Subject: bench robot for our leased assembly cells

We build small assembly cells, lease them to factories, run them ourselves and pay for every repair. We need a six-axis bench robot to load and move parts in them, 600 a year.

It must carry 3 kg, gripper included, with the load's centre up to 60 mm ahead of the tool flange and 40 mm off its axis. Reach is 627 mm from the base axis to the wrist centre. The base must turn at least 300°. The first three joints must run at 200°/s or more, the wrist joints at 280°/s or more. It must return to a point within ±0.05 mm, hold its load when the power fails, and survive running into the end of its base travel at full speed.

It works two shifts indoors, to IP40. Two people lift it, so 30 kg at most. The fixed base with its sockets must stay within 230 x 350 mm. Our benches have four M10 threads on a 160 mm square, and two 6 mm dowels 100 mm apart, centred between the front pair. Grippers fit ISO 9409-1-31.5-4-M5. The separate cabinet supplies 220 V; the motors may total 1,200 W. Nothing may hang outside the arm, yet twelve signal lines and four 4 mm air lines must reach the forearm.

Whatever wears should be changeable on the bench with hand tools. The arm must know its position after a power cut, and a technician must be able to reset any joint without measuring gear.

We aim at a works cost of 5,000 US dollars without the cabinet. We understand that you have machining, grinding, sheet metal, welding and assembly in house, and buy in castings, forgings, mouldings, rubber, circuit boards, coatings and the usual drive parts.

# The design

**What the joints must hold and stop**

1. **Holding at full stretch.** With the wrist tilted so that the load's offset adds to the reach, its centre lies 721 mm from the shoulder axis and asks 3 × 9.81 × 0.721 = 21 N m. I budget 6.4 kg for the upper arm, 3.8 for the elbow, 2.3 for the forearm and 1.8 for the wrist, drives included. At 0.13, 0.32, 0.50 and 0.58 m they add about 42 N m. The shoulder holds about 63 N m.

2. **Running into the end of base travel.** At 200°/s (3.5 rad/s), with an estimated 3.9 kg m² about the base axis, the stretched and loaded arm carries ½ × 3.9 × 3.5² = 24 J. Motor 1's rotor, its coupling and the gear's input, an estimated 1.6 kg m² as seen through the gear, add ½ × 1.6 × 3.5² = 10 J. The stop must take these 34 J, and its push sets the side loads on the arm's joints. At 230°/s there would be 44 J, so the controller holds axis 1 to 200°/s.

**Reaching 627 mm and still folding**

3. **An offset elbow.** The upper arm is 270 mm long, and the forearm runs 299 mm from an axis 70 mm above the elbow. Reach is 50 + 270 + √(70² + 299²) = 627 mm. With the elbow folded 75° down, the forearm's axis passes 270 × sin 15° + 70 = 140 mm from the shoulder. The turret's head takes 68 mm of that, which leaves 72 mm for the forearm to roll in. Without the offset only 2 mm would remain.

4. **An upper arm with two cheeks.** One cheek is simpler, but leaves the whole side moment of a crash, at most about 600 N m, on the reducer's own bearing. A second cheek, with a ball bearing about 117 mm away, turns it into a pair of forces of about 5 kN. That bearing's stub slides and floats 0.5 mm, so it never fights the reducer along the axis.

**Six drives within 1,200 W**

5. **Strain wave gears.** An error of 0.05 mm at the flange, 706 mm from axis 1, is 15 seconds of arc. A planetary gearhead with one minute of backlash would lose 0.2 mm there.

| Axis | Static need, N m | Gear, rated / peak | Motor torque × ratio | Speed |
|---|---|---|---|---|
| 1 | none; it accelerates | 67 / 157 | 1.27 × 100 = 127 | 200°/s |
| 2 | 63 | 67 / 157 | 127 | 230°/s |
| 3 | 26 | 40 / 82 | 0.64 × 100 = 64 | 250°/s |
| 4 | 4.4 | 22 / 43 | 0.32 × 80 = 26 | 320°/s |
| 5 | 4.4 | 7.8 / 23 | 0.16 × 80 = 13 | 320°/s |
| 6 | 1.2 | 5.4 / 16 | 0.16 × 50 = 8 | 420°/s |

   Motor figures are before gear losses. The motors are two of 400 W, one of 200, one of 100 and two of 50: 1,200 W. Each has a spring brake. Full joint speed needs 3,330 to 4,270 rpm, above their rated 3,000 but below their limit of 6,000.

6. **Where the motors lie.** Motor 1 hangs upright in the base. Motor 2 lies across the turret and reaches through the hollow shoulder stub. In line with the elbow, motor 3 would stand about 100 mm out beyond the cover, so it lies inside the upper arm and drives by a 9 mm toothed belt. Motor 4 sits 42 mm above its axis, because a motor in line would block the cable passage. Motor 5 lies across the forearm, also on a belt. Motor 6 drives directly. The belts run 1:1, and the motor mounts slide in slots to tension them.

**Cables through five joints**

7. **A rolling loop under the turret.** The flat bundle, 21 x 13 mm, lies in a ring channel in the base and folds back under the turning swing plate. Its fold moves half as far as axis 1 and bends at about 20 mm radius. A straight twist up the middle is impossible, since motor and reducer fill it.

8. **A hollow fourth axis.** Ten lines pass through reducer 4: power and encoder lines for two motors, four air tubes, the user line and an earth. A steel sleeve of 17 mm bore keeps them off the shaft, which spins round it. Thin-wall ETFE cores without jackets fit this bore and stand the twist better than jacketed cable. The user line and the air tubes end at a socket and four ports on the forearm.

**Stopping 334° of base travel**

9. **One lug and a sliding dog.** A fixed stop is simpler, but has no give. A steel dog therefore slides on a pin between two polyurethane springs in the swing plate. Springs 20 mm long would give 8 mm at a peak of 7.5 kN and absorb ½ × 7.5 × 8 = 30 J, 4 J too little. These are 25 mm long: at the same strain they give 10 mm and absorb ½ × 7.5 × 10 = 37.5 J, so the 34 J of arm and rotor raise about 7.1 kN. Springs of 32 mm, for a faster axis, would leave only 3.5 mm of wall beside the cable hole. One turret screw stands 5° aside to clear the pin's end. The controller cuts the driver at the software limit, so that the motor doesn't push on. The base's lug meets it just past ±168°, over one degree beyond the software limit. Seven buffers on the upper arm stop axes 2 and 3, and a pin in a padded track stops axis 5.

**Repairs without measuring gear**

10. **Pins for zero.** Each joint has reamed holes of 3 to 5 mm on both sides that take a pin or gauge at its zeroing angle. Absolute encoders keep their turn counts on a lithium pack. Pack and board hang on a lid of their own, so they come off while the cabinet's cables stay plugged in.

**Materials that suit 600 a year**

11. **Sand castings for the structure.** Nine pieces are A356. Milling them from solid wastes most of each block, and die-casting tools for nine large pieces are too dear for 600 sets a year at this works cost. The wrist housing has seats on several sides in a small block, so it is milled from 6061. Steel C45 serves where thin rings carry bearings or threads.

**Making**

- Sand cast and milled: base, connector box, swing plate, turret, upper arm, support cheek, elbow housing, hood, forearm. Walls are mostly 4 to 5 mm, draft is 1.2°, and many cast pads have 1.5 mm of stock.
- Moulded in ABS, 2.5 mm thick: two arm covers, two equal forearm covers, wrist cap. All open in one direction.
- Turned from C45: couplings, thrust rings, stubs, gear case and cap, input shaft, output ring, tool flange, clamp nut. The flange's seal track is ground.
- Turned or milled from 6061: adapters, reducer pulleys, roll collar, user plate, wrist housing; the hood bar is sawn.
- Laser cut: 5052 panels, steel motor plates, the dog from 15 mm plate. The motor bracket is also bent, at a radius of one thickness.
- Others: two pressed nitrile seals, a turned stainless sleeve, a turned acetal bush, the battery board.
- Bought: servos, reducers, belts, motor pulleys, bearings, buffers, connectors, screws.

**Assembly**

1. Build drives 1 and 2 on the bench. Tighten their shaft clamps through the reducers' bores.
2. Lower drive 1 into the base, lay the loop, then fit swing plate with dog, and turret.
3. Fit drive 2 and the shoulder bearing, then the driven cheek, motor 3 and its belt.
4. Fit the elbow housing, close the arm with the support cheek, and slide in both stubs.
5. Fit reducer 4, collar, motor 4 and belt, then forearm and cable sleeve.
6. Build the wrist with drive 6, hold it in the fork, and fit drive 5.
7. Plug in the harness; fit connector box and covers.

**Check against the brief**

- Payload 3 kg: to be tested. The static sums stay within the gears' ratings, but the shoulder has little in hand, 63 of 67 N m, and that on budgeted masses. Work out the drawn links' masses before release, and lighten them if they exceed the budget.
- Two shifts: not shown. The gears' life must be calculated from the mean torque and speed of a real cycle.
- Reach: met, 627 mm. Base travel: met, 334°.
- Speeds: met at 200, 230, 250, 320, 320 and 420°/s, for moves rather than continuous running.
- ±0.05 mm: to be tested.
- Holding without power: to be tested. All six motors have brakes; the one on motor 2 must hold 63 / 100 = 0.63 N m.
- Crash at full speed: to be tested. The stop is sized by sums only: it absorbs 37.5 J at 7.5 kN, and the fully stretched arm and the motor's rotor bring 34 J at 200°/s. The inertias are estimates, and 10 mm is 40% of the springs' length, more than makers usually allow at 95 Shore A. Settle both before release, or enlarge the springs. Stopping the rotor also loads gear 1 with 7,100 × 0.088 × 1.6 / 5.5 = 182 N m, above its peak of 157, so its momentary limit must be checked. All this counts on the driver being cut. If axis 1's zero is set wrongly, the arm can meet the stop before its software limit, and the motor, pushing at the gear's peak, would add up to 157 × 10 / 88 = 18 J, which is more than the stop can take. That calls for an end switch that cuts the driver, which isn't in the model yet.
- IP40: to be tested.
- Mass: not shown. 27 kg is the specified figure, under the limit of 30; the parts must still be totalled. Fixed base: met, 200 x 315 mm over seal and sockets.
- Bench, flange, 220 V, 1,200 W, user lines and no outside cables: met.
- Position memory and resetting: met. Two cells of about 2.4 Ah keep the counts for 4,800 / 0.6 = 8,000 hours without power, and pins reset each joint.
- Wear parts on the bench: partly missed. Belts 3 and 5 lie under covers. Belt 4 needs the forearm's harness unplugged at five connectors and four air unions, its earth lead unscrewed, and all of it drawn out. The roll seal needs the forearm off, the stop's springs the turret, and the cable loop and motor 1's clamp both turret and swing plate. A whole skirt seal would need that too, so the spare is cut through once, laid round the barrel from outside and bonded end to end in its groove with cyanoacrylate. Motor 2's clamp would need the arm off, but a 30 mm hole in the driven cheek, in line with reducer 2's bore, lets a long key reach it under the right arm cover. The arm must be propped first, because the loosened clamp frees it from motor 2's brake. I see no cheap way to the others: can you accept the longer repair for belt 4, the roll seal, the stop's springs, the loop and motor 1's clamp?
- Works cost: not costed. Sand castings, equal drives on axes 1 and 2, equal motors on 5 and 6, and one forearm cover for both sides serve it.

Other weak spots: axes 4 and 6 have software limits only (axis 4 needs a hard stop, as an overrun twists the harness), harness life under twist is untested, and thick places in the castings may hold voids, so the first ones should be X-rayed.

design.py (build123d, millimetres) builds the pieces and their assembly, and ends with product, the parts list, where each made piece names the folder of its shop programs. Its other words: bodies: what moves as one, the first standing still; joins: how the copies of a body hold; joints: a tree, each at 0 in the pose drawn; couples: gears, screws, belts and cables; cables: drawn only; order: each copy with the way it comes from, and how far; show: about six seconds of the product at work; stands: false if it is held, hung or bolted down; mounted: what a wall, door or bench holds; part_of: the larger machine; carries: the load of its use; yearly: how many are made in a year; spec: the ratings, loads, sizes and flows of such a product; drives: what moves each axis; tools: tool points with their payload. Part 1 of 4:

FILE: design.py
"""Six-axis bench robot: 3 kg payload, 627 mm reach, AC servos on strain wave reducers.

Each link is drawn in its own frame: x forward, y to the robot's left, z up, with the upper arm
upright and the forearm level. The drives lie on the right (-y), the harness on the left (+y).
"""
import math
from collections import defaultdict, namedtuple
from functools import cache

from build123d import *


# ---------------------------------------------------------------- axes and pose
SHOULDER_X, SHOULDER_Z = 50, 321.5
ARM_LENGTH, ELBOW_OFFSET, FORE_LENGTH, FLANGE_X = 270, 70, 299, 78.5
SWING, LEAN, FOLD, PITCH = -90, -34, -6, 40  # axes 1, 2, 3 and 5 from their zero; forward is + on 2, up is + on 3 and 5

# ---------------------------------------------------------------- general
WALL, THIN_WALL, SKIN = 5, 4, 2.5  # castings, light castings, mouldings
DRAFT = math.tan(math.radians(1.2))
PLAY, WIDE_PLAY = 0.04, 0.15  # off a pilot's diameter: one that centres, and one that is wide or must find its place
CLOSE, FLOAT = 0.01, 0.5  # off a gear's pilot or a sliding journal; the gap beside a ring that floats or is shimmed
TIGHT, LEAD = 0.02, 0.4  # interference of a press fit of 50 mm; lead-in chamfer
PIN_TIGHT = 0.03  # a pin that nothing shuts in is pressed into a hole cut with an undersize dowel reamer
NIP, LIP = 0.1, 0.4  # a bearing's clamp stays this far off its stop; rubber reaches this far into what it seals
PITCHES = {2.5: 0.45, 3: 0.5, 4: 0.7, 5: 0.8, 6: 1, 10: 1.5, 12: 1, 20: 1, 28: 1, 30: 1}
CLEAR = {2.5: 2.9, 3: 3.4, 4: 4.5, 5: 5.5, 10: 11}
CAP_HEAD = {2.5: (4.5, 2), 3: (5.5, 2.5), 4: (7, 3), 5: (8.5, 4), 10: (16, 8)}  # ISO 4762: head, key
YELLOW, EARTH_GREEN = "#f7b000 paint", "#9acd32 plastic"
WASHER = {4: (4.3, 9, 0.8), 10: (10.5, 20, 2)}  # ISO 7089
END_WASHER, SPRING_WASHER, TOOTHED_WASHER = (3.2, 9, 0.8), (4.1, 7.6, 0.9), (3.2, 6, 0.4)  # ISO 7093 M3, DIN 127 B M4, DIN 6798 A M3
ZERO_PIN, SMALL_ZERO_PIN, ZERO_DEPTH = 4, 3, 4  # reamed holes on both sides of each joint take a pin or a gauge at its zeroing angle

# ---------------------------------------------------------------- base and connector box
FOOT, FOOT_H, FOOT_R, FOOT_BOLTS, FOOT_SEAT = 192, 16, 12, 160, 14
BARREL_R, BARREL_H, EARTH_Z, EARTH_FLAT = 95, 162, 33, (30, 10)
CHANNEL_Z, PEDESTAL_R, SEAT_1, SEAT_RING = 112, 58, 173, 14  # the harness channel and the seat of reducer 1
LOOP_R, LOOP_HOLE, LOOP_ENTRY, LOOP_EXIT, LOOP_STEP = 71.5, 25, 180, 150, 30
BASE_PASS_R, PLATE_PASS_R = 72.5, 75  # where the harness leaves its loop; the upper pass leaves the hat its wall
LOOP_FOLD = SWING // 2 - 15  # the loop's fold moves half as far as axis 1, and stays 35 degrees or more from both ties
STOP_AT, STOP_RADII, STOP_HALF, STOP_TOP = 15, (83, 91.5), 12, 170  # the base's lug, which the dog of axis 1 meets
DOG_R, DOG_Z, DOG_T, DOG_FINGER = 79.5, 186, 15, (84.5, 95, 163.5)  # its pin's place; the finger from, to and down to
DOG_PIN, DOG_BUFFER, DOG_SQUEEZE, DOG_WINDOW, DOG_EAR = (10, 90), (10.5, 25, 25), 0.3, 32, 9
SWING_GROOVE, SWING_STRETCH, SWING_LIP_R = (90.5, 157.5, 160), 0.7, 100  # the seal's groove: radius, from, to
BASE_MOUTH, BASE_FLANGE, BOX_FLANGE, BOX_BOLTS, EARTH_Y = 160, 8, 6, (88, 104), 94
EARTH_STUD, EARTH_PITCH, EARTH_BOSS, EARTH_LUG = (-129, 0, 130), 20, 10, (8.5, 7.8, 18.3, 4.9)  # the main seat in the box; the lug's ring, its sleeve from, to and across
SOLE_D, SOLE_T, SOLE_Z, SOLE_PCD = 177, 2, 4.5, 168  # the cover under motor 1
BOX_W, BOX_H, BOX_Z, BOX_R, BOX_FRONT, BOX_REAR = 124, 142, 77, 8, -120, -196
BOX_PASS, BOX_MOUTH, BOX_SIDE = (72, 92), (104, 120), (44, 96)  # openings: to the base, behind, beside
PANEL_T, SIDE_PANEL, SIDE_AT, SIDE_BOLTS = 3, (68, 116), (-158, -60, 71), (46, 106)
REAR_PANEL, REAR_Y, REAR_BOLTS, SHEET_CORNER = (59.5, 138), 30, (36, 129), 6  # socket panel and battery lid, side by side
Socket = namedtuple("Socket", "barrel flange bolts bolt rear")
USER_SOCKET, MAIN_SOCKET = Socket(20, 26, 20, 2.5, 17), Socket(33, 40, 32, 3, 28)
SOCKET_T, SOCKET_OUT, SOCKET_IN, DUST_CAP, FITTING_L = 2, 16, 13, (25, 14), 14
BACK_SHELL = (32, 6, 10)  # over the power socket's terminals: across, on its thread, behind it
AIR_INLETS, INLET_NUT = [(x, z) for x in (13, -13) for z in (-8, -32)], (14, 2)
USER_INLET, POWER_INLET, SIGNAL_INLET = (0, 27), (6, 30), (6, -24)  # on their panels
BOARD, BOARD_AT, BOARD_BOLTS, STANDOFF_H = (40, 52, 1.6), (-5, -28), (32, 44), 6
BOARD_PLUGS = [(0, 19), (0, -19)]  # from the battery, to the encoders
PACK, PACK_AT, PACK_BOLTS = (30, 52, 16), (-5, 29), 39

# ---------------------------------------------------------------- turret
PLATE_R, PLATE_Z, PLATE_WEB, SPIGOT_D, SPIGOT_H = 111.5, 164, 172, 216, 2.5
SKIRT_R, SKIRT_Z, SKIRT_TOP, SKIRT_BOLT_R, SKIRT_SEAT = 113, 178, 199, 104, 192.5
PLATE_SHOULDER = SKIRT_Z - 0.3  # clears the skirt, so that the turret seats under its screws alone
SKIRT_BOLTS = [45, 75, 105, 160, -45, -75, -105, -165]  # the one at 160 stands clear of the dog's pin
TURRET_HALF, TURRET_WAIST, HUB_Y, SEAT_2 = 53, 226, 54, 58
ZERO_PAD, ZERO_PAD_Y, ZERO_PAD_Z, ZERO_HOLES = (40, 13), 114.5, 187.5, 26
# Outlines run anticlockwise round circles (x, y, radius); a negative radius is a hollow.
TURRET_SIDE = [(SHOULDER_X, SHOULDER_Z, 68), (-112, 322, -88), (-125, 205, 22), (56, 210, 22)]
TURRET_PLAN = (270, 2 * TURRET_HALF, 32, 40)  # long, wide, corner radius, its middle ahead of axis 1
TURRET_FLARE = [(-7, 0.06), (-14, 0.2), (-20, 0.42), (-24.5, 0.7), (-27, 1)]  # below the waist, share of the way to the skirt
STOP_RIB, STOP_RIB_HALF = [(108, 192, 8), (77, 230, 8), (60, 192, 8)], 51
HUB_WALL, HUB_GRIP, HUB_RING = 8, 7, 15  # on each reducer's output, and under its screws if they are M4

# ---------------------------------------------------------------- upper arm
ARM_SIDE = [(0, 0, 75), (551, 171, -500), (0, ARM_LENGTH, 59)]
CHEEK_IN, CHEEK_PAD, CHEEK_RIM = 56, 63, 87  # widths
ARM_COVER_EDGE, ARM_COVER_TOP, ARM_BEVEL = 95, 111, 29
ARM_POSTS = [(55, 36), (-55, 36), (39, 242), (-39, 242)]
ARM_LUGS, ARM_LUG_TOP = [(64, 254, 9), (74, 25, 5.5)], 72  # zeroing lugs: x, z, radius
ZERO_LEAN, ZERO_3_R = 90, 46  # axis 2 is pinned through the lower lug with the arm level, axis 3 under the cover
BELT_3_RUN, BELT_3_LEAN, MOTOR_3_Y, SEAT_3, DECK_3 = 145.5, 3, 74, 66, 76  # motor 3 lies back, out of the folded forearm's way
MOTOR_3_X, MOTOR_3_Z = -BELT_3_RUN * math.sin(math.radians(BELT_3_LEAN)), ARM_LENGTH - BELT_3_RUN * math.cos(math.radians(BELT_3_LEAN))
BRIDGE = [(MOTOR_3_X, MOTOR_3_Z, 45), (24, 99, 9), (34, 150, 8), (23, 192.5, 8), (-10, 175, -3), (-9, 157, 14), (-55, 181, -34), (-57, 136, 10), (-56, 126, 10)]  # joins the cheeks
BRIDGE_END, BRIDGE_HOLE, BRIDGE_SEAT = 16, (9, 143, 32), 62
BRIDGE_BOLTS, BRIDGE_DOWELS = [(-53, 126), (19, 182), (20, 107), (-20, 95)], [(-42, 110), (29, 161)]
DOWEL_SLIDE = 1  # the second dowel stands in a slot of the support cheek that points at the first
MOTOR_3_WINDOW = [(MOTOR_3_X + x, MOTOR_3_Z + z, 13) for x, z in ((26, 0), (20, 20), (0, 27), (-27, 0), (0, -26.5))]
MOTOR_3_DEPTH = 69  # the window is milled on into the bridge, past the end of the sliding motor's case
BUFFERS = [(46, 105, (-42, 42)), (-66, 102, (-13, 13)), (-8, 189, (-13, 13)), (50, 167, (0,))]  # where axes 2 and 3 meet them, both ways: x, z, each y
BUFFER_D, BUFFER_H, BUFFER_STUD, BUFFER_WASHER = 20, 12, 6, (6.4, 18, 1.6)
ARM_TIES, ARM_BREAK, CLIMB_LEAN = (130, 42), 85, 20  # ties and connectors below axis 3, on a line that leans
TIE_POST, BREAK_POST, DECK_2, DECK_2_R, DECK_2_END = 72, 67, 78, 74, 48
SLACK_BOW = [(40, 102), (12, 116), (-18, 88), (-46, 102)]  # the harness that axis 2 winds round its motor
STRAP, STRAP_Y = [(22, -30), (30, -22), (30, 22), (10, 44), (-10, 44), (-30, 22), (-36, 6), (-36, -6), (-30, -22), (-22, -30)], 69  # round motor 2 and the harness

# ---------------------------------------------------------------- elbow (origin on axis 4, above axis 3)
ELBOW_SIDE = [(104, 37, 24), (72, 70, -9), (42, 56, 23), (-49, 28, 41), (-70, 6, 28), (0, -ELBOW_OFFSET, 52), (65, -64, -12), (104, -28, 24)]
ELBOW_HALF, ELBOW_EDGE, ELBOW_FRONT, DRUM_R = 51, 16, 84, 56
SEAM_X, SEAM_Z, SEAM_R, SEAM_REAR = 81, -7, 18, -72
SEAM_HEEL = 10.5  # the seam's rear corner takes the cutter's radius
NECK_R, NECK_END, COLLAR_END, SEAT_4 = 47, 127, 140, 112
NECK_FLARE = [(3, 0.2), (7, 0.58), (12, 0.86), (17, 0.97), (22, 1)]
NECK_LUG_X, NECK_LUG_D, NECK_LUG_TOP = 109, 13, 52
ROLL_MARK, ROLL_MARK_X, ROLL_MARK_Y, ROLL_MARK_Z = (9, 14, 2), 120, 46, 20  # the two lugs that line up at the zero of axis 4
HOOD_FRONT_BOLTS, HOOD_REAR_BOLTS = (76, 17, 60), (-82, 39, -15)  # seats: x, +-y, z
HOOD_BAR, HOOD_BAR_TOP, HOOD_BAR_BOLTS, HOOD_HEEL = (10, 44, 10), 55.5, 7, -32
MOTOR_4_X, MOTOR_4_Z, BRACKET_T, BRACKET_GAP, BRACKET_W = 30, 42, 4, 47, 88
BRACKET_EDGES, BRACKET_BOLTS = (20, 46, 64), (38, 33)  # bottom, top of the feet, top of the web; +-y, z
NECK_ROOM, NECK_RING, REAR_WALL, COLLAR_BORE, COLLAR_SEAT, SEAL_D, SEAL_PEG = 80, 12, 8, 65, 124, 74, 3
POST_Z, POST_H, POST_STUD = -61.5, 30, 6  # holds the harness between axes 3 and 4

# ---------------------------------------------------------------- forearm (origin at the wrist centre)
NOSE_R, FORE_DEEP, FORE_ROOT, FORE_CORNER, FORK_X, FORE_MARK_X = 40, 45, -152, 10, -76, -153.5
FORK_IN, FORK_R, FORK_FLOOR, FORE_RIM = 36.5, 10.5, 42, 50  # widths
FORE_COVER_EDGE, FORE_COVER_TOP, FORE_BEVEL = 55, 65, 14  # narrow enough to roll past bridge and turret with axis 3 folded
FORE_POSTS = [(-15, 33, 90), (-15, -33, -90), (-144, 0, 180)]  # x, z, the way its notch opens
FORE_HUB_D, FORE_LAND, ACCESS_D, MOTOR_5_X, FORE_TIE, FORE_WINDOW = 60, 76.5, 48, -105, -64, (54, 62, 8, -111)
MOTOR_5_Y, MOTOR_5_WINDOW = 36.5, (46, 51, 6.5, MOTOR_5_X, -3.5)  # long, high, corner radius, middle
USER_PLATE, USER_X, USER_Z, USER_BOLTS, USER_WINDOW = (60, 48, 7), -117, 46, (52, 40), (50, 30)
USER_CORNER, USER_SOCKET_X, AIR_OUTLETS = 4, 12, [(x, y) for x in (-7, -19) for y in (7, -7)]

# ---------------------------------------------------------------- wrist (x along axis 6)
WRIST_W, WRIST_H, WRIST_R, WRIST_REAR, WRIST_STEP, WRIST_FACE = 71, 76, 19, -40, 52, 59
RING_D, RING_END, RING_PCD, RING_BOLTS = 70, 72, 62.5, 6
WRIST_MARKS, WRIST_EARTH = (45, 12.5), (37, 29, -28)  # zeroing holes: x, +-z; the seat of the tool's earth screw
CAP_END, CAP_TAPER, CAP_EDGE, CAP_BOLTS = -66, 4, 9, (54, 54)
WRIST_POCKET, WRIST_FLOOR, BEARING_5_Y, MOTOR_6_X, SPLINE_6_X, PORT_X = (42, 64, 7), 26, 28, 20.5, 27.5, 43
WRIST_GROOVES = [(26, 29, -25), (24, 26, 0)]  # for motor 6's plugs and leads: wide, out to y, as far as x
PITCH_PIN, PITCH_PIN_X, PITCH_TRACK_Y, PITCH_TRACK_END, STOP_PAD = (6, 16), 28.5, 29, 127, (8, 6)  # the stop of axis 5: a pin in a padded track
ZERO_5_X = -34
TOOL_D, TOOL_PCD, TOOL_RECESS = 40, 31.5, (20, 6)  # ISO 9409-1-31.5-4-M5

# ---------------------------------------------------------------- drives
Unit = namedtuple("Unit", "size ratio od flange pcd bolt body depth face end bore shaft out_d out_pcd out_count out_bolt in_d in_pcd")
UNIT_25 = Unit(25, 100, 115, 9, 102, 4, 90, 27.5, 21, 33.5, 29, 35, 76, 57, 12, 4, 42, 35.5)
UNIT_20 = Unit(20, 100, 95, 8, 84, 3, 74, 25.5, 19, 31.5, 21, 26, 62, 46, 8, 4, 34, 27.5)
UNIT_17 = Unit(17, 80, 84, 7, 74, 3, 64, 28.5, 20, 35.5, 19, 24, 54, 40, 12, 3, 32, 25.5)
UNIT_BOLTS, OUT_PROUD, OUT_PILOT, SHAFT_PROUD = 12, 3, 2, 1
ADAPTER_PCD, ADAPTER_PILOT, ADAPTER_RECESS, ADAPTER_H, COUPLING_T, COUPLING_H, LOCK_Z = 77, 58, 5.5, 18.5, 5, 24, 15
SPLINE_D, SPLINE_W, SPLINE_PCD, CUP_D, CUP_DEPTH = 50, 6, 44, 35.4, 18.5  # cup set, size 14
CUP_RELIEF = (38, 1)  # room that a size 14 set needs before the open end of its cup: across, deep
CUP_GROOVE = 4  # in the gear cap that room is a groove of this width, which spares the bearing's lip
BOSS_D, BOSS_T, BOSS_BORE, BOSS_PCD, WAVE_HUB, WAVE_SET, WAVE_NOSE = 23, 3, 11, 17, (15, 12), 9.5, 0.5
BOSS_PIN, BOSS_PIN_PCD = (3, 8), 18.5  # two hardened dowels take each cup's torque
Servo = namedtuple("Servo", "watts side corner pilot pcd bolt bolts flange shaft reach case length")
SERVO_400 = Servo(400, 60, 78, 50, 70, 5, 4, 7, 14, 30, 97, 117)
SERVO_200 = Servo(200, 60, 78, 50, 70, 5, 4, 7, 14, 30, 80, 100)
SERVO_100 = Servo(100, 40, 53, 30, 46, 4, 2, 5, 8, 25, 75, 95)
SERVO_50 = Servo(50, 40, 53, 30, 46, 4, 2, 5, 8, 25, 62, 82)
PLUG, SHAFT_FLAT = (10, 7, 12), 0.5
LOCK_RINGS, LOCK_RING_W, LOCK_TAPER, THRUST_T, THRUST_PCD = (SERVO_400.shaft, 18, 6.3), 5.3, 0.3, 4, 23.5  # slit taper rings lock couplings 1 and 2 on their shafts
Belt = namedtuple("Belt", "teeth centres width")  # HTD 3M, 1 : 1
BELT_3, BELT_4, BELT_5 = Belt(48, BELT_3_RUN, 9), Belt(40, MOTOR_4_Z, 6), Belt(30, -MOTOR_5_X, 6)
BELT_PITCH, BELT_LAND, BELT_BACK, GROOVE_W, GROOVE_H = 3, 0.38, 0.8, 2, 1.3
BELT_3_Y, BELT_4_X, BELT_5_Y = 98, 50, 57
PULLEY_HUB, PULLEY_RIM, PULLEY_SLACK = 7.5, 1.2, 1.3
PLATE_3, PLATE_3_BOLTS, PLATE_5, PLATE_5_BOLTS, SLIDE = (84, 98, 5), (62, 80), (50, 73, 4), (30, 64), 3
SHOULDER_BEARING, ELBOW_BEARING, GEAR_BEARING, WRIST_BEARING = (100, 125, 13), (50, 65, 7), (40, 52, 7), (30, 42, 7)
FLANGE_BEARING, INPUT_BEARING, PILOT_BEARING = (30, 55, 10), (8, 16, 5), (5, 11, 5)
FLANGE_SEAL, WRIST_SHIM, SNAP_RING = (TOOL_D, 47, 4), (30, 34, FLOAT), (13.6, 16.8, 1)
Stub = namedtuple("Stub", "bearing neck pilot od flange bore pcd count")
SHOULDER_STUB = Stub(SHOULDER_BEARING, CHEEK_PAD - HUB_Y, 105, 119, 3.5, 93, 112, 8)
ELBOW_STUB = Stub(ELBOW_BEARING, CHEEK_PAD - HUB_Y, 54, 71, 3.5, 44, 63, 6)
WRIST_STUB = Stub(WRIST_BEARING, FORK_FLOOR - BEARING_5_Y - WRIST_BEARING[2], 35, 48, 3, 25, 42, 4)
CASE_D, CASE_T, CASE_PCD, CASE_BORE = 65, 3, 59, 37
GEAR_CAP_D, GEAR_CAP_T, GEAR_CAP_PILOT, GEAR_CAP_BOSS, LAND = 53, 2.5, 3, 20.5, 0.8
BELL_BORE, BELL_HUB, KNURL_D, KNURL_BITE = 22, 10, 6, 0.08  # the pulley of axis 5 reaches over its bearing
SLEEVE_D, SLEEVE_BORE, SLEEVE_L, SLEEVE_HEAD, SLEEVE_SLOT, BUSH_BORE = 18, 17, 100, (2, 6), 12, 22
SLEEVE_FLANGE = 24  # bonded flat on the forearm's hub, it holds the sleeve square
BARB, BARB_RAMP, BARB_PLAY = 0.3, 1.2, 0.2
CONNECTOR, UNION_D, UNION_ROW, ROW_POST = (26, 10, 7), 9, (-16.5, -7.5, 7.5, 16.5), 12  # a mated in-line pair; push-in unions of the same length, beside a post
TIE_LOOP, TIE_FOOT, TIE_REACH = (21, 13), 3.2, 11
SMALL_LOOP, CONNECTOR_LOOP, UNION_LOOP = (2 * CONNECTOR[1], CONNECTOR[2]), (5 * CONNECTOR[2], CONNECTOR[1]), (2 * UNION_ROW[-1] + UNION_D, UNION_D)
TIE_EYE, FAN_SPREAD, SOCKET_SPREAD, BEND_R, ELBOW_BOW = 1.4, 3, 1.15, 16, (-48, -34)
POWER_SLOTS = [(4, -8.5), (8.2, -4), (-8.4, 0), (8.2, 4), (-4, -4), (3.8, -4)]  # of motors 1 to 6 in the bundle: along its width, across it
SIGNAL_SLOTS = [(-4, -8), (-8.2, -4), (-8.2, 4), (8.7, 0), (-2.3, 0), (-0.1, -4)]
AIR_SLOTS, USER_SLOT, EARTH_SLOT, SUPPLY_EARTH_SLOT = [(0, 4), (-4, 4), (4.9, 0), (4, 4)], (1.2, 0), (-5.2, 0), (0, 7)
POWER_LEADS, SIGNAL_LEAD, AIR_TUBE, EARTH_LEAD, SUPPLY_EARTH = (4.5, 4.5, 4, 4, 4, 4), 3.5, 4, 2.2, 3  # diameters
DOWEL, OUT_THREAD, IN_THREAD, END_THREAD, PORT_THREAD, BRAKE_L = (4, 12), {3: 4.5, 4: 6}, 5.5, 6.5, 3.2, 14
SPOT = 1.5  # cast pads stand this far above their spot faces

RIM_R, NECK_TOP = BARREL_R - DRAFT * (BARREL_H - FOOT_H), BOX_Z + BOX_H / 2 + 1
OUT_1, OUT_2, OUT_3 = SEAT_1 + UNIT_25.face, SEAT_2 + UNIT_25.face, SEAT_3 - UNIT_20.face  # the reducers' output faces
OUT_4, SPLINE_5_Y = SEAT_4 + UNIT_17.face - FORE_LENGTH, WRIST_FLOOR + CUP_DEPTH
RELIEF_6_X, BOSS_6_X, BEARING_6_X = SPLINE_6_X - CUP_RELIEF[1], SPLINE_6_X + SPLINE_W + CUP_DEPTH, WRIST_FACE - 2

X, Y, Z = Vector(1, 0, 0), Vector(0, 1, 0), Vector(0, 0, 1)
UP, DOWN = (Align.CENTER, Align.CENTER, Align.MIN), (Align.CENTER, Align.CENTER, Align.MAX)

BASE = Rot(0, 0, 180 - SWING)
TURRET = BASE * Rot(0, 0, SWING)
ARM = TURRET * Pos(SHOULDER_X, 0, SHOULDER_Z) * Rot(0, LEAN, 0)
ELBOW = ARM * Pos(0, 0, ARM_LENGTH) * Rot(0, -FOLD, 0) * Pos(0, 0, ELBOW_OFFSET)
FORE = ELBOW * Pos(FORE_LENGTH, 0, 0)
WRIST = FORE * Rot(0, -PITCH, 0)


# ================================================================ modelling aids
def facing(origin, way):
    """The plane at origin that looks along way."""
    way = Vector(way)
    return Plane(origin, x_dir=Y if abs(way.X) > 1e-6 else X, z_dir=way)


def side(y):
    """The plane of a side view, with x and z as its coordinates."""
    return Plane.XZ.offset(-y)


def level(z):
    return Plane.XY.offset(z)


def station(x):
    return Plane.YZ.offset(x)


def polar(r, angle, z=0):
    return Vector(r * math.cos(math.radians(angle)), r * math.sin(math.radians(angle)), z)


def oblong(w, h, r, x=0, y=0):
    """The corner circles of a rounded rectangle."""
    return [(x + i * (w / 2 - r), y + j * (h / 2 - r), r) for i, j in ((1, -1), (1, 1), (-1, 1), (-1, -1))]


def outline(circles, inset=0):
    """Arcs on the circles, joined by their tangents, and moved inward by inset."""
    rounds = [(Vector(x, y), r - inset) for x, y, r in circles]
    runs = []
    for (a, ra), (b, rb) in zip(rounds, rounds[1:] + rounds[:1]):
        out = polar(1, math.degrees(math.atan2((b - a).Y, (b - a).X) - math.acos((ra - rb) / (b - a).length)))
        runs.append((a + out * ra, b + out * rb))
    edges = []
    for (start, end), (onward, _) in zip(runs, runs[1:] + runs[:1]):
        edges += [Edge.make_line(start, end), Edge.make_tangent_arc(end, end - start, onward)]
    return Wire(edges)


def drafted(circles, plane, start, end, inset=0, slope=DRAFT):
    """An outline drawn from plane(start) to plane(end), narrowing by the draft."""
    return Solid.make_loft([plane(start) * outline(circles, inset), plane(end) * outline(circles, inset + slope * abs(end - start))], ruled=True)


def slab(circles, half, edge, inset=0):
    """A side outline, drafted both ways from the parting at y = 0, with rounded edges."""
    with BuildPart() as body:
        add(drafted(circles, side, 0, half - inset, inset))
        if edge:
            fillet(body.faces().sort_by(Axis.Y)[-1].edges(), max(edge - inset, 3))
        mirror(about=Plane.XZ)
    return body.part


def flare(section, way, radius, rows):
    """A blend from a flat section to a circle about the axis along way; rows: distance, share of the change."""
    rim = section.outer_wire()
    wires = [rim]
    for distance, share in rows:
        def moved(p):
            out = p - way * p.dot(way)
            return p + way * distance + out * (share * (radius / out.length - 1))
        if share < 1:
            wires.append(Wire([Edge.make_spline([moved(e @ (k / 6)) for k in range(7)]) for e in rim.order_edges()]))
        else:
            wires.append(Wire([Edge.make_three_point_arc(*(moved(e @ t) for t in (0, 0.5, 1))) for e in rim.order_edges()]))
    return Solid.make_loft(wires)


def rod(origin, way, d, length, slope=0):
    """A cylinder from origin along way; with slope, a drafted boss."""
    if slope:
        return Solid.make_cone(d / 2, d / 2 - slope * length, length, facing(origin, way))
    return Solid.make_cylinder(d / 2, length, facing(origin, way))


def revolved(points):
    """A solid about z from corners (r, z) or (r, z, fillet)."""
    with BuildPart() as body:
        with BuildSketch(Plane.XZ) as section:
            with BuildLine():
                Polyline([p[:2] for p in points], close=True)
            make_face()
            for r, z, radius in (p for p in points if len(p) == 3):
                fillet(section.vertices().sort_by_distance((r, z, 0))[0], radius)
        revolve(axis=Axis.Z)
    return body.part


def tube(bore, od, low, high):
    return revolved([(bore / 2, low), (od / 2, low), (od / 2, high), (bore / 2, high)])


def stepped(steps, inside=False):
    """Corners (r, z) of a turned contour, from (diameter, from, to) in rising z; each outer corner has a lead-in."""
    way, points = -1 if inside else 1, []
    for k, (d, start, end) in enumerate(steps):
        for z, other, along in ((start, k - 1, 1), (end, k + 1, -1)):
            free = way * (d - steps[other][0]) / 2 if 0 <= other < len(steps) else d
            lead = LEAD if min(free, end - start) > 2.2 * LEAD else 0
            points += [(d / 2 - way * lead, z), (d / 2, z + along * lead)][::along] if lead else [(d / 2, z)]
    return points


def turned(outside, inside):
    """A turned body from its outer and inner steps; an inner diameter of 0 is solid."""
    bore = stepped([s for s in inside if s[0]], True)
    solid = [s for s in inside if not s[0]]
    if solid:
        _, low, high = solid[0]
        bore = [(0, low), (0, high)] + ([(bore[1][0], high)] + bore[2:] if bore else [])
    return revolved(stepped(outside) + bore[::-1])


Holes = namedtuple("Holes", "kind way mouths d depth through", defaults=[False])  # kind: drill, tap, ream, pocket or seat (H7)


def ring(centre, way, pcd, count, start=0):
    """Points on a bolt circle."""
    return [facing(centre, way).from_local_coords(polar(pcd / 2, start + 360 * k / count)) for k in range(count)]


def corners(centre, way, size):
    """The four points of a rectangular bolt pattern."""
    return [facing(centre, way).from_local_coords((x, y, 0)) for x, y, _ in oblong(*size, 0)]


def sunk(way, seats, d, height):
    """Counterbores or spot faces, given by their floors."""
    return Holes("pocket", way, [Vector(p) + way * height for p in seats], d, height)


def lug_seat(at, way, lead):
    """Where an earth lug lies, and the way its lead leaves."""
    return Plane(at, x_dir=lead, z_dir=way)


def earth_bosses(seats, height):
    return [rod(at.offset(SPOT).origin, -at.z_dir, EARTH_BOSS, height, -2 * DRAFT) for at in seats]


def earth_holes(seats, wall=0):
    """Threads for earth lugs: through a machined wall, or blind in spot-faced bosses."""
    way, mouths = seats[0].z_dir, [at.origin for at in seats]
    faces = {} if wall else {"lug seats": sunk(way, mouths, EARTH_BOSS + 2, SPOT + 1)}
    return faces | {"lug screws": Holes("tap", way, mouths, 4, wall or 7.5, wall > 0)}


def shaft_relief(u, face, way):
    """Room for a unit's spinning hollow shaft, which stands out of its output face."""
    return Holes("pocket", way, [face], u.shaft + 3, 2 * SHAFT_PROUD)


def cutters(table):
    """The solids that a table of holes takes out of a piece."""
    out = []
    for h in table.values():
        r, past = h.d / 2, 0.3 * h.through
        points = [(0, 0), (r + LEAD, 0), (r, -LEAD)] if h.kind == "seat" else [(0, 0), (r, 0)]
        points.append((r, -h.depth - past))
        if h.kind == "tap" and not h.through:
            core = r - PITCHES[h.d] / 2
            points += [(core, -h.depth), (core, -h.depth - 2.5 * PITCHES[h.d])]
        tool = revolved(points + [(0, points[-1][1])])
        out += [facing(p, h.way) * tool for p in h.mouths]
    return out


# ================================================================ outer bodies of castings and mouldings
def box_section(inset=0):
    return oblong(BOX_W - 2 * inset, BOX_H - 2 * inset, BOX_R, 0, BOX_Z)


def stop_lug():
    (inner, outer), r = STOP_RADII, 2
    centres = [Vector(x, -way * (r + DOG_T / 2)).rotate(Axis.Z, STOP_AT + way * STOP_HALF) for x, way in ((inner + r, -1), (outer - r, -1), (outer - r, 1), (inner + r, 1))]
    return [(c.X, c.Y, r) for c in centres]


@cache
def base_outside():
    rise = BARREL_H - CHANNEL_Z
    with BuildPart() as body:
        add(revolved([(0, 1), (BARREL_R + 8, 1), (BARREL_R + 8, FOOT_H - 0.5), (BARREL_R, FOOT_H, 4), (RIM_R, BARREL_H, 1), (RIM_R - WALL, BARREL_H, 1),
                      (RIM_R - WALL - 1.3 * DRAFT * rise, CHANNEL_Z, 3), (PEDESTAL_R + 1.5 * DRAFT * rise, CHANNEL_Z, 3), (PEDESTAL_R, SEAT_1), (0, SEAT_1)]))
        add(drafted(oblong(FOOT + 20, FOOT + 20, FOOT_R), level, 0, FOOT_H))
        add(drafted(oblong(FOOT, FOOT, FOOT_R), level, 0, SEAT_1 + 1), mode=Mode.INTERSECT)
        with BuildPart():  # the neck that carries the connector box
            add(drafted(oblong(70, BOX_W + 8, 5, BOX_FRONT + 31), level, 0, NECK_TOP))
            split(bisect_by=station(BOX_FRONT))
            fillet(edges().filter_by(Axis.X).group_by(Axis.Z)[-1], 1.5)
            add(rod((0, 0, FOOT_H), Z, 2 * RIM_R - 3, BARREL_H), mode=Mode.SUBTRACT)
        add(drafted(stop_lug(), level, CHANNEL_Z - 1, STOP_TOP))
    return body.part


def turret_body(inset):
    """The shoulder housing, flaring out to the skirt; with an inset, the room in it."""
    with BuildPart() as body:
        add(drafted(TURRET_SIDE, side, 0, TURRET_HALF + 1, inset))
        mirror(about=Plane.XZ)
        add(drafted(oblong(*TURRET_PLAN), level, TURRET_WAIST - inset, 2 * SHOULDER_Z, inset, 0), mode=Mode.INTERSECT)
        waist = body.faces().sort_by(Axis.Z)[0]
        walls = [f for f in body.faces() if abs(f.normal_at().Z) < 1e-6 and f.bounding_box().min.Z < TURRET_WAIST + 1]
        seams = [e for f in walls + [waist] for e in f.edges()]
        fillet([e for f in walls for e in f.edges() if seams.count(e) == 1], 3 if inset else 5)
        add(flare(body.faces().sort_by(Axis.Z)[0], Z, SKIRT_R - 4 - inset, TURRET_FLARE))
    return body.part


def stop_rib(inset):
    """The wide rib at the turret's front, which the forward buffers of axis 2 meet; with an inset, the room in it."""
    return slab(STOP_RIB, STOP_RIB_HALF, 0 if inset else 3, inset) & rod(Z * (SKIRT_TOP - WALL - inset), Z, 2 * (SKIRT_R - 3.5 - 1.2 * inset), SHOULDER_Z)


@cache
def turret_outside():
    with BuildPart() as body:
        add(turret_body(0))
        add(revolved([(0, SKIRT_Z), (SKIRT_R, SKIRT_Z), (SKIRT_R, SKIRT_TOP - 0.5, 3), (SKIRT_R - 4, SKIRT_TOP), (0, SKIRT_TOP)]))
        add(stop_rib(0))
        add(rod((SHOULDER_X, 1 - TURRET_HALF, SHOULDER_Z), -Y, UNIT_25.od + 3, SEAT_2 - TURRET_HALF + 1, DRAFT))
        add(rod((SHOULDER_X, HUB_Y - HUB_WALL, SHOULDER_Z), Y, SHOULDER_BEARING[1] + 8, HUB_WALL, DRAFT))
        pad = [(x * (ZERO_PAD[0] - ZERO_PAD[1]) / 2, ZERO_PAD_Z, ZERO_PAD[1] / 2) for x in (-1, 1)]
        for way in (1, -1):
            add(drafted(pad, side, way * (SKIRT_R - 4), way * ZERO_PAD_Y, -0.5, 0.1))
    return body.part


def cheek_tray(way):
    """One cheek of the upper arm: a tray with the posts of its cover."""
    with BuildPart() as tray:
        add(drafted(ARM_SIDE, side, way * CHEEK_IN, way * CHEEK_RIM))
        with BuildPart(mode=Mode.SUBTRACT):
            add(drafted(ARM_SIDE, side, way * CHEEK_RIM, way * (CHEEK_IN + WALL), THIN_WALL + 0.5, 1.3 * DRAFT))
            fillet(faces().sort_by(Axis((0, 0, 0), (0, way, 0)))[0].edges(), 3)
        for x, z in ARM_POSTS:
            wall = outline(ARM_SIDE, 3).closest_points((x, z, 0))[0]
            add(drafted([(x, z, 4.8), (wall.X, wall.Y, 2.5)], side, way * (CHEEK_IN + 1), way * CHEEK_RIM))
    return tray.part


def bevelled(shape, even, rim, edge, top, bevel, wall=0):
    """A right-hand cover: an upright edge, a wide bevel, even all round or not, and a flat top; with a wall, the room in it."""
    ease = wall * math.tan(math.atan2(top - edge, bevel) / 2)
    drop = wall * math.tan(math.atan2(bevel, top - edge) / 2)
    rows = [(rim, wall), (edge - drop, wall + 2 * DRAFT * (edge - drop - rim)), (top - wall, bevel + ease)]
    with BuildPart() as body:
        if even:
            for (y, inset), (next_y, next_inset) in zip(rows, rows[1:]):
                extrude(side(-y) * Face(shape(inset)), next_y - y, dir=-Y, taper=math.degrees(math.atan2(next_inset - inset, next_y - y)))
        else:
            add(Solid.make_loft([side(-y) * shape(inset) for y, inset in rows], ruled=True))
        fillet([e for e in body.edges() if e.bounding_box().size.Y < 0.01 and e.center().Y < -rim - 1], (3.5 if even else 5) - wall)
    return body.part


@cache
def arm_cover_bodies():
    """The outside of the right arm cover, and the room in it."""
    sizes = (lambda inset: outline(ARM_SIDE, inset + 0.5), True, CHEEK_RIM, ARM_COVER_EDGE, ARM_COVER_TOP, ARM_BEVEL)
    high = ARM_COVER_TOP - CHEEK_RIM
    with BuildPart() as outside:
        add(bevelled(*sizes))
        for x, z in ARM_POSTS:
            add(rod((x, -CHEEK_RIM - SKIN, z), -Y, 6.2, high, -DRAFT), mode=Mode.SUBTRACT)
            add(rod((x, -CHEEK_RIM, z), -Y, CLEAR[3], SKIN), mode=Mode.SUBTRACT)
    with BuildPart() as room:
        add(bevelled(*sizes, SKIN))
        add([rod((x, -CHEEK_RIM, z), -Y, 9.6, high, -DRAFT) for x, z in ARM_POSTS], mode=Mode.SUBTRACT)
    return outside.part, room.part


@cache
def elbow_outside():
    """Elbow housing and hood as one body."""
    with BuildPart() as body:
        add(slab(ELBOW_SIDE, ELBOW_HALF, ELBOW_EDGE))
        split(bisect_by=station(ELBOW_FRONT), keep=Keep.BOTTOM)
        add(flare(body.faces().sort_by(Axis.X)[-1], X, NECK_R, NECK_FLARE))
        extrude(body.faces().sort_by(Axis.X)[-1], NECK_END - ELBOW_FRONT - NECK_FLARE[-1][0], dir=X)
        add(slab([(0, -ELBOW_OFFSET - 0.5, DRUM_R - 0.5), (0, -ELBOW_OFFSET + 0.5, DRUM_R - 0.5)], HUB_Y, 3))
        add(rod((NECK_LUG_X, 0, NECK_R - 3), Z, NECK_LUG_D, NECK_LUG_TOP - NECK_R + 3))
        add(drafted(oblong(*ROLL_MARK, ROLL_MARK_X, ROLL_MARK_Z), side, 0, ROLL_MARK_Y))
    return body.part


def hood_seam():
    """The seam from the hood's brow to its tail, as (start, end, radius); a left turn has a positive radius."""
    points = [(SEAM_X, 95), (SEAM_X, SEAM_Z + SEAM_R), (SEAM_X - SEAM_R, SEAM_Z), (SEAM_REAR + SEAM_HEEL, SEAM_Z), (SEAM_REAR, SEAM_Z - SEAM_HEEL), (SEAM_REAR, -ELBOW_OFFSET)]
    return list(zip(points, points[1:], (0, -SEAM_R, 0, SEAM_HEEL, 0)))


def hood_zone(grow=0):
    """All that lies on the hood's side of the seam."""
    with BuildPart() as zone:
        with BuildSketch(Plane.XZ):
            front, low, rear = SEAM_X + grow, SEAM_Z - grow, SEAM_REAR + grow
            Polygon((front, low), (front, 150), (-150, 150), (-150, -150), (rear, -150), (rear, low), align=None)
            fillet(vertices().sort_by_distance((front, low, 0))[0], SEAM_R + grow)
            fillet(vertices().sort_by_distance((rear, low, 0))[0], SEAM_HEEL - grow)
        extrude(amount=HUB_Y + 10, both=True)
    return zone.part


def fore_side(inset=0):
    """The forearm's side outline; the corners at its root stay round however far it is inset."""
    r = max(FORE_CORNER, inset + 4)
    return [(0, 0, NOSE_R), (-85, FORE_DEEP - 400, 400), (FORE_ROOT + r, FORE_DEEP - r, r), (FORE_ROOT + r, r - FORE_DEEP, r), (-85, 400 - FORE_DEEP, 400)]


def notch(x, y, angle):
    """A screw's recess that opens toward the edge of a cover."""
    mouth = Vector(x, y) + polar(16, angle)
    return [(x, y, 3.8), (mouth.X, mouth.Y, 8)]


@cache
def fore_cover_bodies():
    rim = DRAFT * FORE_RIM
    sizes = (lambda inset: outline(fore_side(inset + rim), inset + rim), False, FORE_RIM, FORE_COVER_EDGE, FORE_COVER_TOP, FORE_BEVEL)
    with BuildPart() as outside:
        add(bevelled(*sizes))
        for x, z, angle in FORE_POSTS:
            add(drafted(notch(x, z, angle), side, -FORE_RIM - SKIN, -FORE_COVER_TOP - 1, 0, -2 * DRAFT), mode=Mode.SUBTRACT)
            add(rod((x, -FORE_RIM, z), -Y, CLEAR[3], SKIN), mode=Mode.SUBTRACT)
    with BuildPart() as room:
        add(bevelled(*sizes, SKIN))
        add([drafted(notch(*post), side, -FORE_RIM, -FORE_COVER_TOP, -2, -2 * DRAFT) for post in FORE_POSTS], mode=Mode.SUBTRACT)
    return outside.part, room.part


@cache
def wrist_cap_bodies():
    section = oblong(WRIST_W, WRIST_H, WRIST_R)
    slope = CAP_TAPER / (WRIST_REAR - CAP_END)
    corners = [(y, z, math.degrees(math.atan2(z, y))) for y, z, _ in oblong(*CAP_BOLTS, 0)]
    with BuildPart() as outside:
        add(drafted(section, station, WRIST_REAR, CAP_END, 0.3, slope))
        fillet(faces().sort_by(Axis.X)[0].edges(), CAP_EDGE)
        for y, z, angle in corners:
            add(drafted(notch(y, z, angle), station, WRIST_REAR - SKIN, CAP_END - 1, 0, -2 * DRAFT), mode=Mode.SUBTRACT)
            add(rod((WRIST_REAR, y, z), -X, CLEAR[3], SKIN), mode=Mode.SUBTRACT)
    with BuildPart() as room:
        add(drafted(section, station, WRIST_REAR, CAP_END + SKIN, 0.3 + SKIN, slope))
        fillet(faces().sort_by(Axis.X)[0].edges(), CAP_EDGE - SKIN)
        add([drafted(notch(*corner), station, WRIST_REAR, CAP_END, -2, -2 * DRAFT) for corner in corners], mode=Mode.SUBTRACT)
    return outside.part, room.part


def wrist_outside():
    with BuildPart() as body:
        with BuildSketch(station(WRIST_REAR)):
            RectangleRounded(WRIST_W, WRIST_H, WRIST_R)
        extrude(amount=WRIST_STEP - WRIST_REAR)
        add(rod((WRIST_STEP, 0, 0), X, RING_D, WRIST_FACE - WRIST_STEP))
    return body.part


# ================================================================ base
def loop_pass(r, angle, z):
    """Two overlapping holes that let the harness out of its loop."""
    return [polar(r, angle + a, z) for a in (2, -5)]


def loop_tie(angle, z, way):
    """Where the tie next to that end of the loop stands."""
    return Rot(0, 0, angle - 1.5 * LOOP_STEP) * Plane((LOOP_R, 0, z), x_dir=-Y, z_dir=way).location


def tie_screw(at):
    return (at * Pos(TIE_REACH, 0, 0)).position


BASE_TIE, PLATE_TIE = loop_tie(LOOP_ENTRY, CHANNEL_Z, Z), loop_tie(LOOP_EXIT, PLATE_WEB, -Z)
BASE_HOLES = {
    "foot seats": sunk(Z, corners((0, 0, FOOT_SEAT), Z, (FOOT_BOLTS, FOOT_BOLTS)), 23, 3),
    "foot bolts": Holes("drill", -Z, corners((0, 0, 0), Z, (FOOT_BOLTS, FOOT_BOLTS)), CLEAR[10], FOOT_SEAT, True),
    "foot dowels": Holes("ream", -Z, [(FOOT_BOLTS / 2, way * 50, 0) for way in (1, -1)], 6, 8),
    "cover recess": Holes("pocket", -Z, [(0, 0, 0)], SOLE_D + 1, SOLE_Z),
    "cover screws": Holes("tap", -Z, ring(Z * SOLE_Z, Z, SOLE_PCD, 4, 45), 3, 6, True),
    "reducer seat": Holes("seat", Z, [(0, 0, SEAT_1)], UNIT_25.body, SEAT_RING, True),
    "reducer screws": Holes("tap", Z, ring((0, 0, SEAT_1), Z, UNIT_25.pcd, UNIT_BOLTS), 4, 8.5),
    "harness pass": Holes("pocket", Z, loop_pass(BASE_PASS_R, LOOP_ENTRY, CHANNEL_Z + 3), LOOP_HOLE, WALL + 3, True),
    "zeroing hole": Holes("ream", Z, [(-SKIRT_BOLT_R, 0, NECK_TOP)], ZERO_PIN, ZERO_DEPTH),
    "tie screw": Holes("tap", Z, [tie_screw(BASE_TIE)], 3, WALL, True),
    "box screws": Holes("tap", -X, corners((BOX_FRONT, 0, BOX_Z), X, BOX_BOLTS), 4, BASE_FLANGE, True),
    "earth stud": Holes("tap", -X, [(BOX_FRONT, *EARTH_STUD[1:])], 4, BASE_FLANGE, True),
    "earth screw": Holes("tap", -Y, [(0, -EARTH_Y, EARTH_Z)], 4, WALL + 1, True),
}


@cache
def base_room():
    ceiling, wall_r = CHANNEL_Z - WALL, BARREL_R - WALL
    with BuildPart() as room:
        add(drafted(oblong(70, BOX_W - 2, 4, BOX_FRONT + BASE_FLANGE + 35), level, 10, BOX_Z + BOX_H / 2 - THIN_WALL))
        add(drafted(oblong(BOX_W - 12, BOX_H - 14, 4, 0, BOX_Z), station, BOX_FRONT + BASE_FLANGE, BOX_FRONT + 20, 0, 0))
        add(rod((0, 0, ceiling), Z, 2 * wall_r + 5, BARREL_H), mode=Mode.SUBTRACT)
        add(rod((-SKIRT_BOLT_R, 0, NECK_TOP), -Z, 3 * ZERO_PIN, 2 * ZERO_DEPTH), mode=Mode.SUBTRACT)
        add(revolved([(0, 0), (BASE_MOUTH / 2, 0), (BASE_MOUTH / 2, 10), (wall_r, 10, 4), (wall_r - DRAFT * ceiling, ceiling, 3), (PEDESTAL_R - THIN_WALL, ceiling, 3),
                      (PEDESTAL_R - WALL, SEAT_1 - SEAT_RING, 3), (0, SEAT_1 - SEAT_RING)]))
        add(drafted(oblong(*BOX_PASS, BOX_R, 0, BOX_Z), station, BOX_FRONT, BOX_FRONT + BASE_FLANGE, 0, 0))
    return room.part


def make_base():
    with BuildPart() as base:
        add(base_outside())
        add(base_room(), mode=Mode.SUBTRACT)
        with BuildSketch(facing((0, -EARTH_Y, EARTH_Z), -Y)):
            Rectangle(*EARTH_FLAT)
        extrude(amount=WALL, mode=Mode.SUBTRACT)
        add(tube(2 * SWING_GROOVE[0], 2 * BARREL_R, *SWING_GROOVE[1:]), mode=Mode.SUBTRACT)
        add(cutters(BASE_HOLES), mode=Mode.SUBTRACT)
    return base.part


def make_base_cover():
    with BuildPart() as cover:
        with BuildSketch():
            Circle(SOLE_D / 2)
            with PolarLocations(SOLE_PCD / 2, 4, 45):
                Circle(CLEAR[3] / 2, mode=Mode.SUBTRACT)
        extrude(amount=SOLE_T)
    return cover.part


def swing_seal_section():
    root, low, high = SWING_GROOVE
    bore, band = root - SWING_STRETCH, root + 4
    return [(bore, low), (band, low), (band, high - 0.5), (SWING_LIP_R, PLATE_Z - 0.5), (SWING_LIP_R, PLATE_Z + LIP), (SWING_LIP_R - 0.5, PLATE_Z + LIP), (band - 1.5, high), (bore, high)]


def make_swing_seal():
    """Its foot is stretched into the barrel's groove; its lip runs under the swing plate."""
    return revolved(swing_seal_section())


BOX_EARTHS = [lug_seat(Vector(EARTH_STUD) + Y * (k * EARTH_PITCH), -X, -Z) for k in (0, -1, 1)]  # from the socket, to the arm, to the rear panel

BOX_HOLES = {
    "base screws": Holes("drill", X, BASE_HOLES["box screws"].mouths, CLEAR[4], BOX_FLANGE, True),
    "base screw seats": sunk(-X, corners((BOX_FRONT - WALL, 0, BOX_Z), X, BOX_BOLTS), 9, 2),
    "earth stud": Holes("drill", X, BASE_HOLES["earth stud"].mouths, CLEAR[4], BOX_FRONT - EARTH_STUD[0] + SPOT, True),
    "lug seats": earth_holes(BOX_EARTHS)["lug seats"],
    **earth_holes(BOX_EARTHS[1:], BOX_FRONT - EARTH_STUD[0]),
    "rear panel screws": Holes("tap", -X, corners((BOX_REAR, REAR_Y, BOX_Z), X, REAR_BOLTS), 3, BOX_FLANGE),
    "battery lid screws": Holes("tap", -X, corners((BOX_REAR, -REAR_Y, BOX_Z), X, REAR_BOLTS), 3, BOX_FLANGE),
    "side panel screws": Holes("tap", -Y, corners(SIDE_AT, -Y, SIDE_BOLTS), 3, BOX_FLANGE, True),
}


def box_outside():
    return drafted(box_section(), station, BOX_FRONT, BOX_REAR)


def box_room():
    with BuildPart() as room:
        add(drafted(box_section(THIN_WALL), station, BOX_FRONT - BOX_FLANGE, BOX_REAR + 2 * BOX_FLANGE))
        split(bisect_by=side(SIDE_AT[1] + BOX_FLANGE), keep=Keep.BOTTOM)
        fillet([e for f in faces().filter_by(Axis.X) for e in f.edges()], 2)
        add(drafted(oblong(*BOX_PASS, BOX_R, 0, BOX_Z), station, BOX_FRONT, BOX_FRONT - 20, 0, 0))
        add(drafted(oblong(*BOX_MOUTH, BOX_R, 0, BOX_Z), station, BOX_REAR, BOX_REAR + 20, 0, 0))
        add(earth_bosses(BOX_EARTHS, BOX_FLANGE), mode=Mode.SUBTRACT)
    return room.part


def make_connector_box():
    with BuildPart() as box:
        add(box_outside())
        split(bisect_by=side(SIDE_AT[1]), keep=Keep.BOTTOM)
        add(box_room(), mode=Mode.SUBTRACT)
        with BuildSketch(facing(SIDE_AT, -Y)):
            RectangleRounded(*BOX_SIDE, BOX_R)
        extrude(amount=-2 * BOX_FLANGE, mode=Mode.SUBTRACT)
        add(cutters(BOX_HOLES), mode=Mode.SUBTRACT)
    return box.part


def tapped(points, d, thickness):
    """Threads through a flat piece that lies on z = 0."""
    return Holes("tap", Z, [Vector(Vector(p).X, Vector(p).Y, thickness) for p in points], d, thickness, True)


def socket_screws(at, socket):
    return corners((*at, 0), Z, (socket.bolts, socket.bolts))


SIDE_PANEL_HOLES = {"socket screws": tapped(socket_screws(USER_INLET, USER_SOCKET), 2.5, PANEL_T), "air inlets": tapped(AIR_INLETS, 12, PANEL_T)}
PANEL_EARTHS = [lug_seat((-12, 3, 0), -Z, X)]
REAR_PANEL_HOLES = {"socket screws": tapped(socket_screws(POWER_INLET, MAIN_SOCKET) + socket_screws(SIGNAL_INLET, MAIN_SOCKET), 3, PANEL_T), **earth_holes(PANEL_EARTHS, PANEL_T)}
LID_HOLES = {
    "board standoffs": tapped(corners((*BOARD_AT, 0), Z, BOARD_BOLTS), 3, PANEL_T),
    "battery screws": tapped(ring((*PACK_AT, 0), Z, PACK_BOLTS, 2), 3, PANEL_T),
}


def panel(size, bolts, sockets, holes):
    with BuildPart() as plate:
        with BuildSketch():
            RectangleRounded(*size, SHEET_CORNER)
            with GridLocations(*bolts, 2, 2):
                Circle(CLEAR[3] / 2, mode=Mode.SUBTRACT)
            for at, socket in sockets:
                with Locations(at):
                    Circle(socket.rear / 2 + 0.25, mode=Mode.SUBTRACT)
        extrude(amount=PANEL_T)
        add(cutters(holes), mode=Mode.SUBTRACT)
    return plate.part


def make_side_panel():
    return panel(SIDE_PANEL, SIDE_BOLTS, [(USER_INLET, USER_SOCKET)], SIDE_PANEL_HOLES)


def make_rear_panel():
    return panel(REAR_PANEL, REAR_BOLTS, [(POWER_INLET, MAIN_SOCKET), (SIGNAL_INLET, MAIN_SOCKET)], REAR_PANEL_HOLES)


def make_battery_lid():
    """Comes off with battery and board, while the cabinet's cables stay plugged in."""
    return panel(REAR_PANEL, REAR_BOLTS, [], LID_HOLES)


def make_battery_board():
    with BuildPart() as board:
        with BuildSketch():
            Rectangle(*BOARD[:2])
            with GridLocations(*BOARD_BOLTS, 2, 2):
                Circle(1.6, mode=Mode.SUBTRACT)
        extrude(amount=BOARD[2])
    return board.part


# ================================================================ axes 1 and 2
ADAPTER_STEPS = ([(UNIT_25.body - 2, 0, ADAPTER_H), (ADAPTER_PILOT - PLAY, ADAPTER_H, ADAPTER_H + 5)], [(SERVO_400.pilot, 0, ADAPTER_H + 5)])
ADAPTER_GROOVE = (55.6, ADAPTER_H + 1.5, ADAPTER_H + 3.5)  # for an O-ring 55 x 1.5
ADAPTER_HOLES = {
    "reducer screws": Holes("drill", -Z, ring((0, 0, 0), Z, ADAPTER_PCD, 4), CLEAR[4], ADAPTER_H, True),
    "motor screws": Holes("tap", -Z, ring((0, 0, 0), Z, SERVO_400.pcd, 4, 45), 5, 11),
}


def make_motor_adapter():
    with BuildPart() as adapter:
        add(turned(*ADAPTER_STEPS))
        with BuildSketch(level(ADAPTER_GROOVE[1])):
            Circle(ADAPTER_PILOT / 2)
            Circle(ADAPTER_GROOVE[0] / 2, mode=Mode.SUBTRACT)
        extrude(amount=ADAPTER_GROOVE[2] - ADAPTER_GROOVE[1], mode=Mode.SUBTRACT)
        add(cutters(ADAPTER_HOLES), mode=Mode.SUBTRACT)
    return adapter.part


COUPLING_STEPS = ([(UNIT_25.in_d, 0, COUPLING_T), (UNIT_25.bore - PLAY, COUPLING_T, COUPLING_H)], [(SERVO_400.shaft, 0, LOCK_Z), (LOCK_RINGS[1], LOCK_Z, COUPLING_H)])
COUPLING_HOLES = {
    "reducer screws": Holes("drill", -Z, ring((0, 0, 0), Z, UNIT_25.in_pcd, 6), CLEAR[3], COUPLING_T, True),
    "thrust screws": Holes("tap", Z, ring((0, 0, COUPLING_H), Z, THRUST_PCD, 4), 2.5, 6.5),
}


def make_coupling():
    with BuildPart() as coupling:
        add(turned(*COUPLING_STEPS))
        add(cutters(COUPLING_HOLES), mode=Mode.SUBTRACT)
    return coupling.part


THRUST_LOW, THRUST_NECK = LOCK_Z + LOCK_RINGS[2], COUPLING_H + 1  # in the coupling's z; the gap leaves the screws their travel
THRUST_TOP = THRUST_NECK + THRUST_T
THRUST_STEPS = ([(LOCK_RINGS[1] - WIDE_PLAY, THRUST_LOW, THRUST_NECK), (UNIT_25.bore - 0.5, THRUST_NECK, THRUST_TOP)], [(SERVO_400.shaft + NIP, THRUST_LOW, THRUST_TOP)])
THRUST_HOLES = {"screws": Holes("drill", Z, ring((0, 0, THRUST_TOP), Z, THRUST_PCD, 4), CLEAR[2.5], THRUST_T, True)}


def make_thrust_ring():
    """Drives the taper rings into each other with 9 kN: they hold 14 N m, against the motor's peak of 3.8."""
    with BuildPart() as part:
        add(turned(*THRUST_STEPS))
        add(cutters(THRUST_HOLES), mode=Mode.SUBTRACT)
    return part.part


PLATE_TOP, PLATE_BRIM, HAT_TOP, HAT_UNDER = SKIRT_Z + SPIGOT_H, SKIRT_BOLT_R - 7, OUT_1 + HUB_GRIP, OUT_1 - OUT_PILOT - 4
DOG_PLANE = Plane(polar(DOG_R, STOP_AT + 180, DOG_Z), x_dir=polar(1, STOP_AT + 180), z_dir=polar(1, STOP_AT + 90))  # x outward, y up, z along the pin
DOG_GAP, DOG_FLOOR = DOG_T + 2 * (DOG_BUFFER[2] - DOG_SQUEEZE), PLATE_WEB - 2.5
DOG_POCKET = [(*list(Vector(x, y).rotate(Axis.Z, STOP_AT))[:2], r) for x, y, r in oblong(DOG_WINDOW, DOG_GAP, 3.2, -DOG_R)]
PLATE_EARTHS = [lug_seat(polar(43, LOOP_EXIT + a, HAT_TOP), Z, polar(1, LOOP_EXIT)) for a in (-90, 90)]
PLATE_HOLES = {
    **earth_holes(PLATE_EARTHS, HUB_GRIP + OUT_PILOT),
    "output pilot": Holes("seat", -Z, [(0, 0, OUT_1 - OUT_PILOT)], UNIT_25.out_d, OUT_PILOT),
    "reducer relief": sunk(-Z, [(0, 0, OUT_1 - OUT_PILOT)], UNIT_25.body + 3, 4),
    "shaft relief": shaft_relief(UNIT_25, Z * OUT_1, -Z),
    "output screws": Holes("drill", Z, ring((0, 0, HAT_TOP), Z, UNIT_25.out_pcd, UNIT_25.out_count), CLEAR[4], HUB_GRIP, True),
    "turret screws": Holes("tap", Z, [polar(SKIRT_BOLT_R, a, PLATE_TOP) for a in SKIRT_BOLTS], 4, 10),
    "turret dowel": Holes("ream", Z, [(SKIRT_BOLT_R, 0, PLATE_TOP)], 4, 6),
    "zeroing hole": Holes("ream", Z, [(-SKIRT_BOLT_R, 0, PLATE_TOP)], ZERO_PIN, PLATE_TOP - PLATE_Z, True),
    "dog pin": Holes("ream", DOG_PLANE.z_dir, [DOG_PLANE.offset(DOG_PIN[1] / 2 + 1).origin], DOG_PIN[0] - PIN_TIGHT, DOG_PIN[1] + 2, True),
    "harness pass": Holes("pocket", Z, loop_pass(PLATE_PASS_R, LOOP_EXIT, OUT_1), LOOP_HOLE, OUT_1 - PLATE_WEB, True),
    "tie screw": Holes("tap", -Z, [tie_screw(PLATE_TIE)], 3, SKIRT_Z - PLATE_WEB, True),
}


def swing_plate_casting():
    """A hat over the reducer, with a brim that roofs the harness loop."""
    brim, crown, under, spigot = PLATE_BRIM, UNIT_25.od / 2 + 2, HAT_UNDER, (SPIGOT_D - WIDE_PLAY) / 2
    with BuildPart() as plate:
        add(revolved([(0, under), (crown, under, 2), (crown + 0.5, PLATE_WEB, 1), (brim, PLATE_WEB, 2), (brim + 0.3, PLATE_Z), (PLATE_R, PLATE_Z), (PLATE_R, PLATE_SHOULDER),
                      (spigot, PLATE_SHOULDER), (spigot, PLATE_TOP - LEAD), (spigot - LEAD, PLATE_TOP), (brim, PLATE_TOP), (brim - 4, SKIRT_Z, 2),
                      (crown + 6.5, SKIRT_Z, 3), (crown + 6, OUT_1, 3), (crown - 7, OUT_1, 3), (crown - 8, HAT_TOP), (0, HAT_TOP)]))
        near, far, half, r = DOG_GAP / 2, DOG_PIN[1] / 2 - 3, DOG_BUFFER[1] / 2 - 3, 3  # the ears' corner centres; they have stock toward the window
        for way in (1, -1):
            ear = [(x - DOG_R, way * y, r) for x, y in ((half, near), (half, far), (5 - half, far), (-half, near))[::way]]
            add(Rot(0, 0, STOP_AT) * drafted(ear, level, SKIRT_Z, DOG_Z + DOG_EAR))
    return plate.part


def make_swing_plate():
    with BuildPart() as plate:
        add(swing_plate_casting())
        add(drafted(DOG_POCKET, level, DOG_FLOOR, HAT_TOP, 0, 0), mode=Mode.SUBTRACT)
        add(cutters(PLATE_HOLES), mode=Mode.SUBTRACT)
    return plate.part
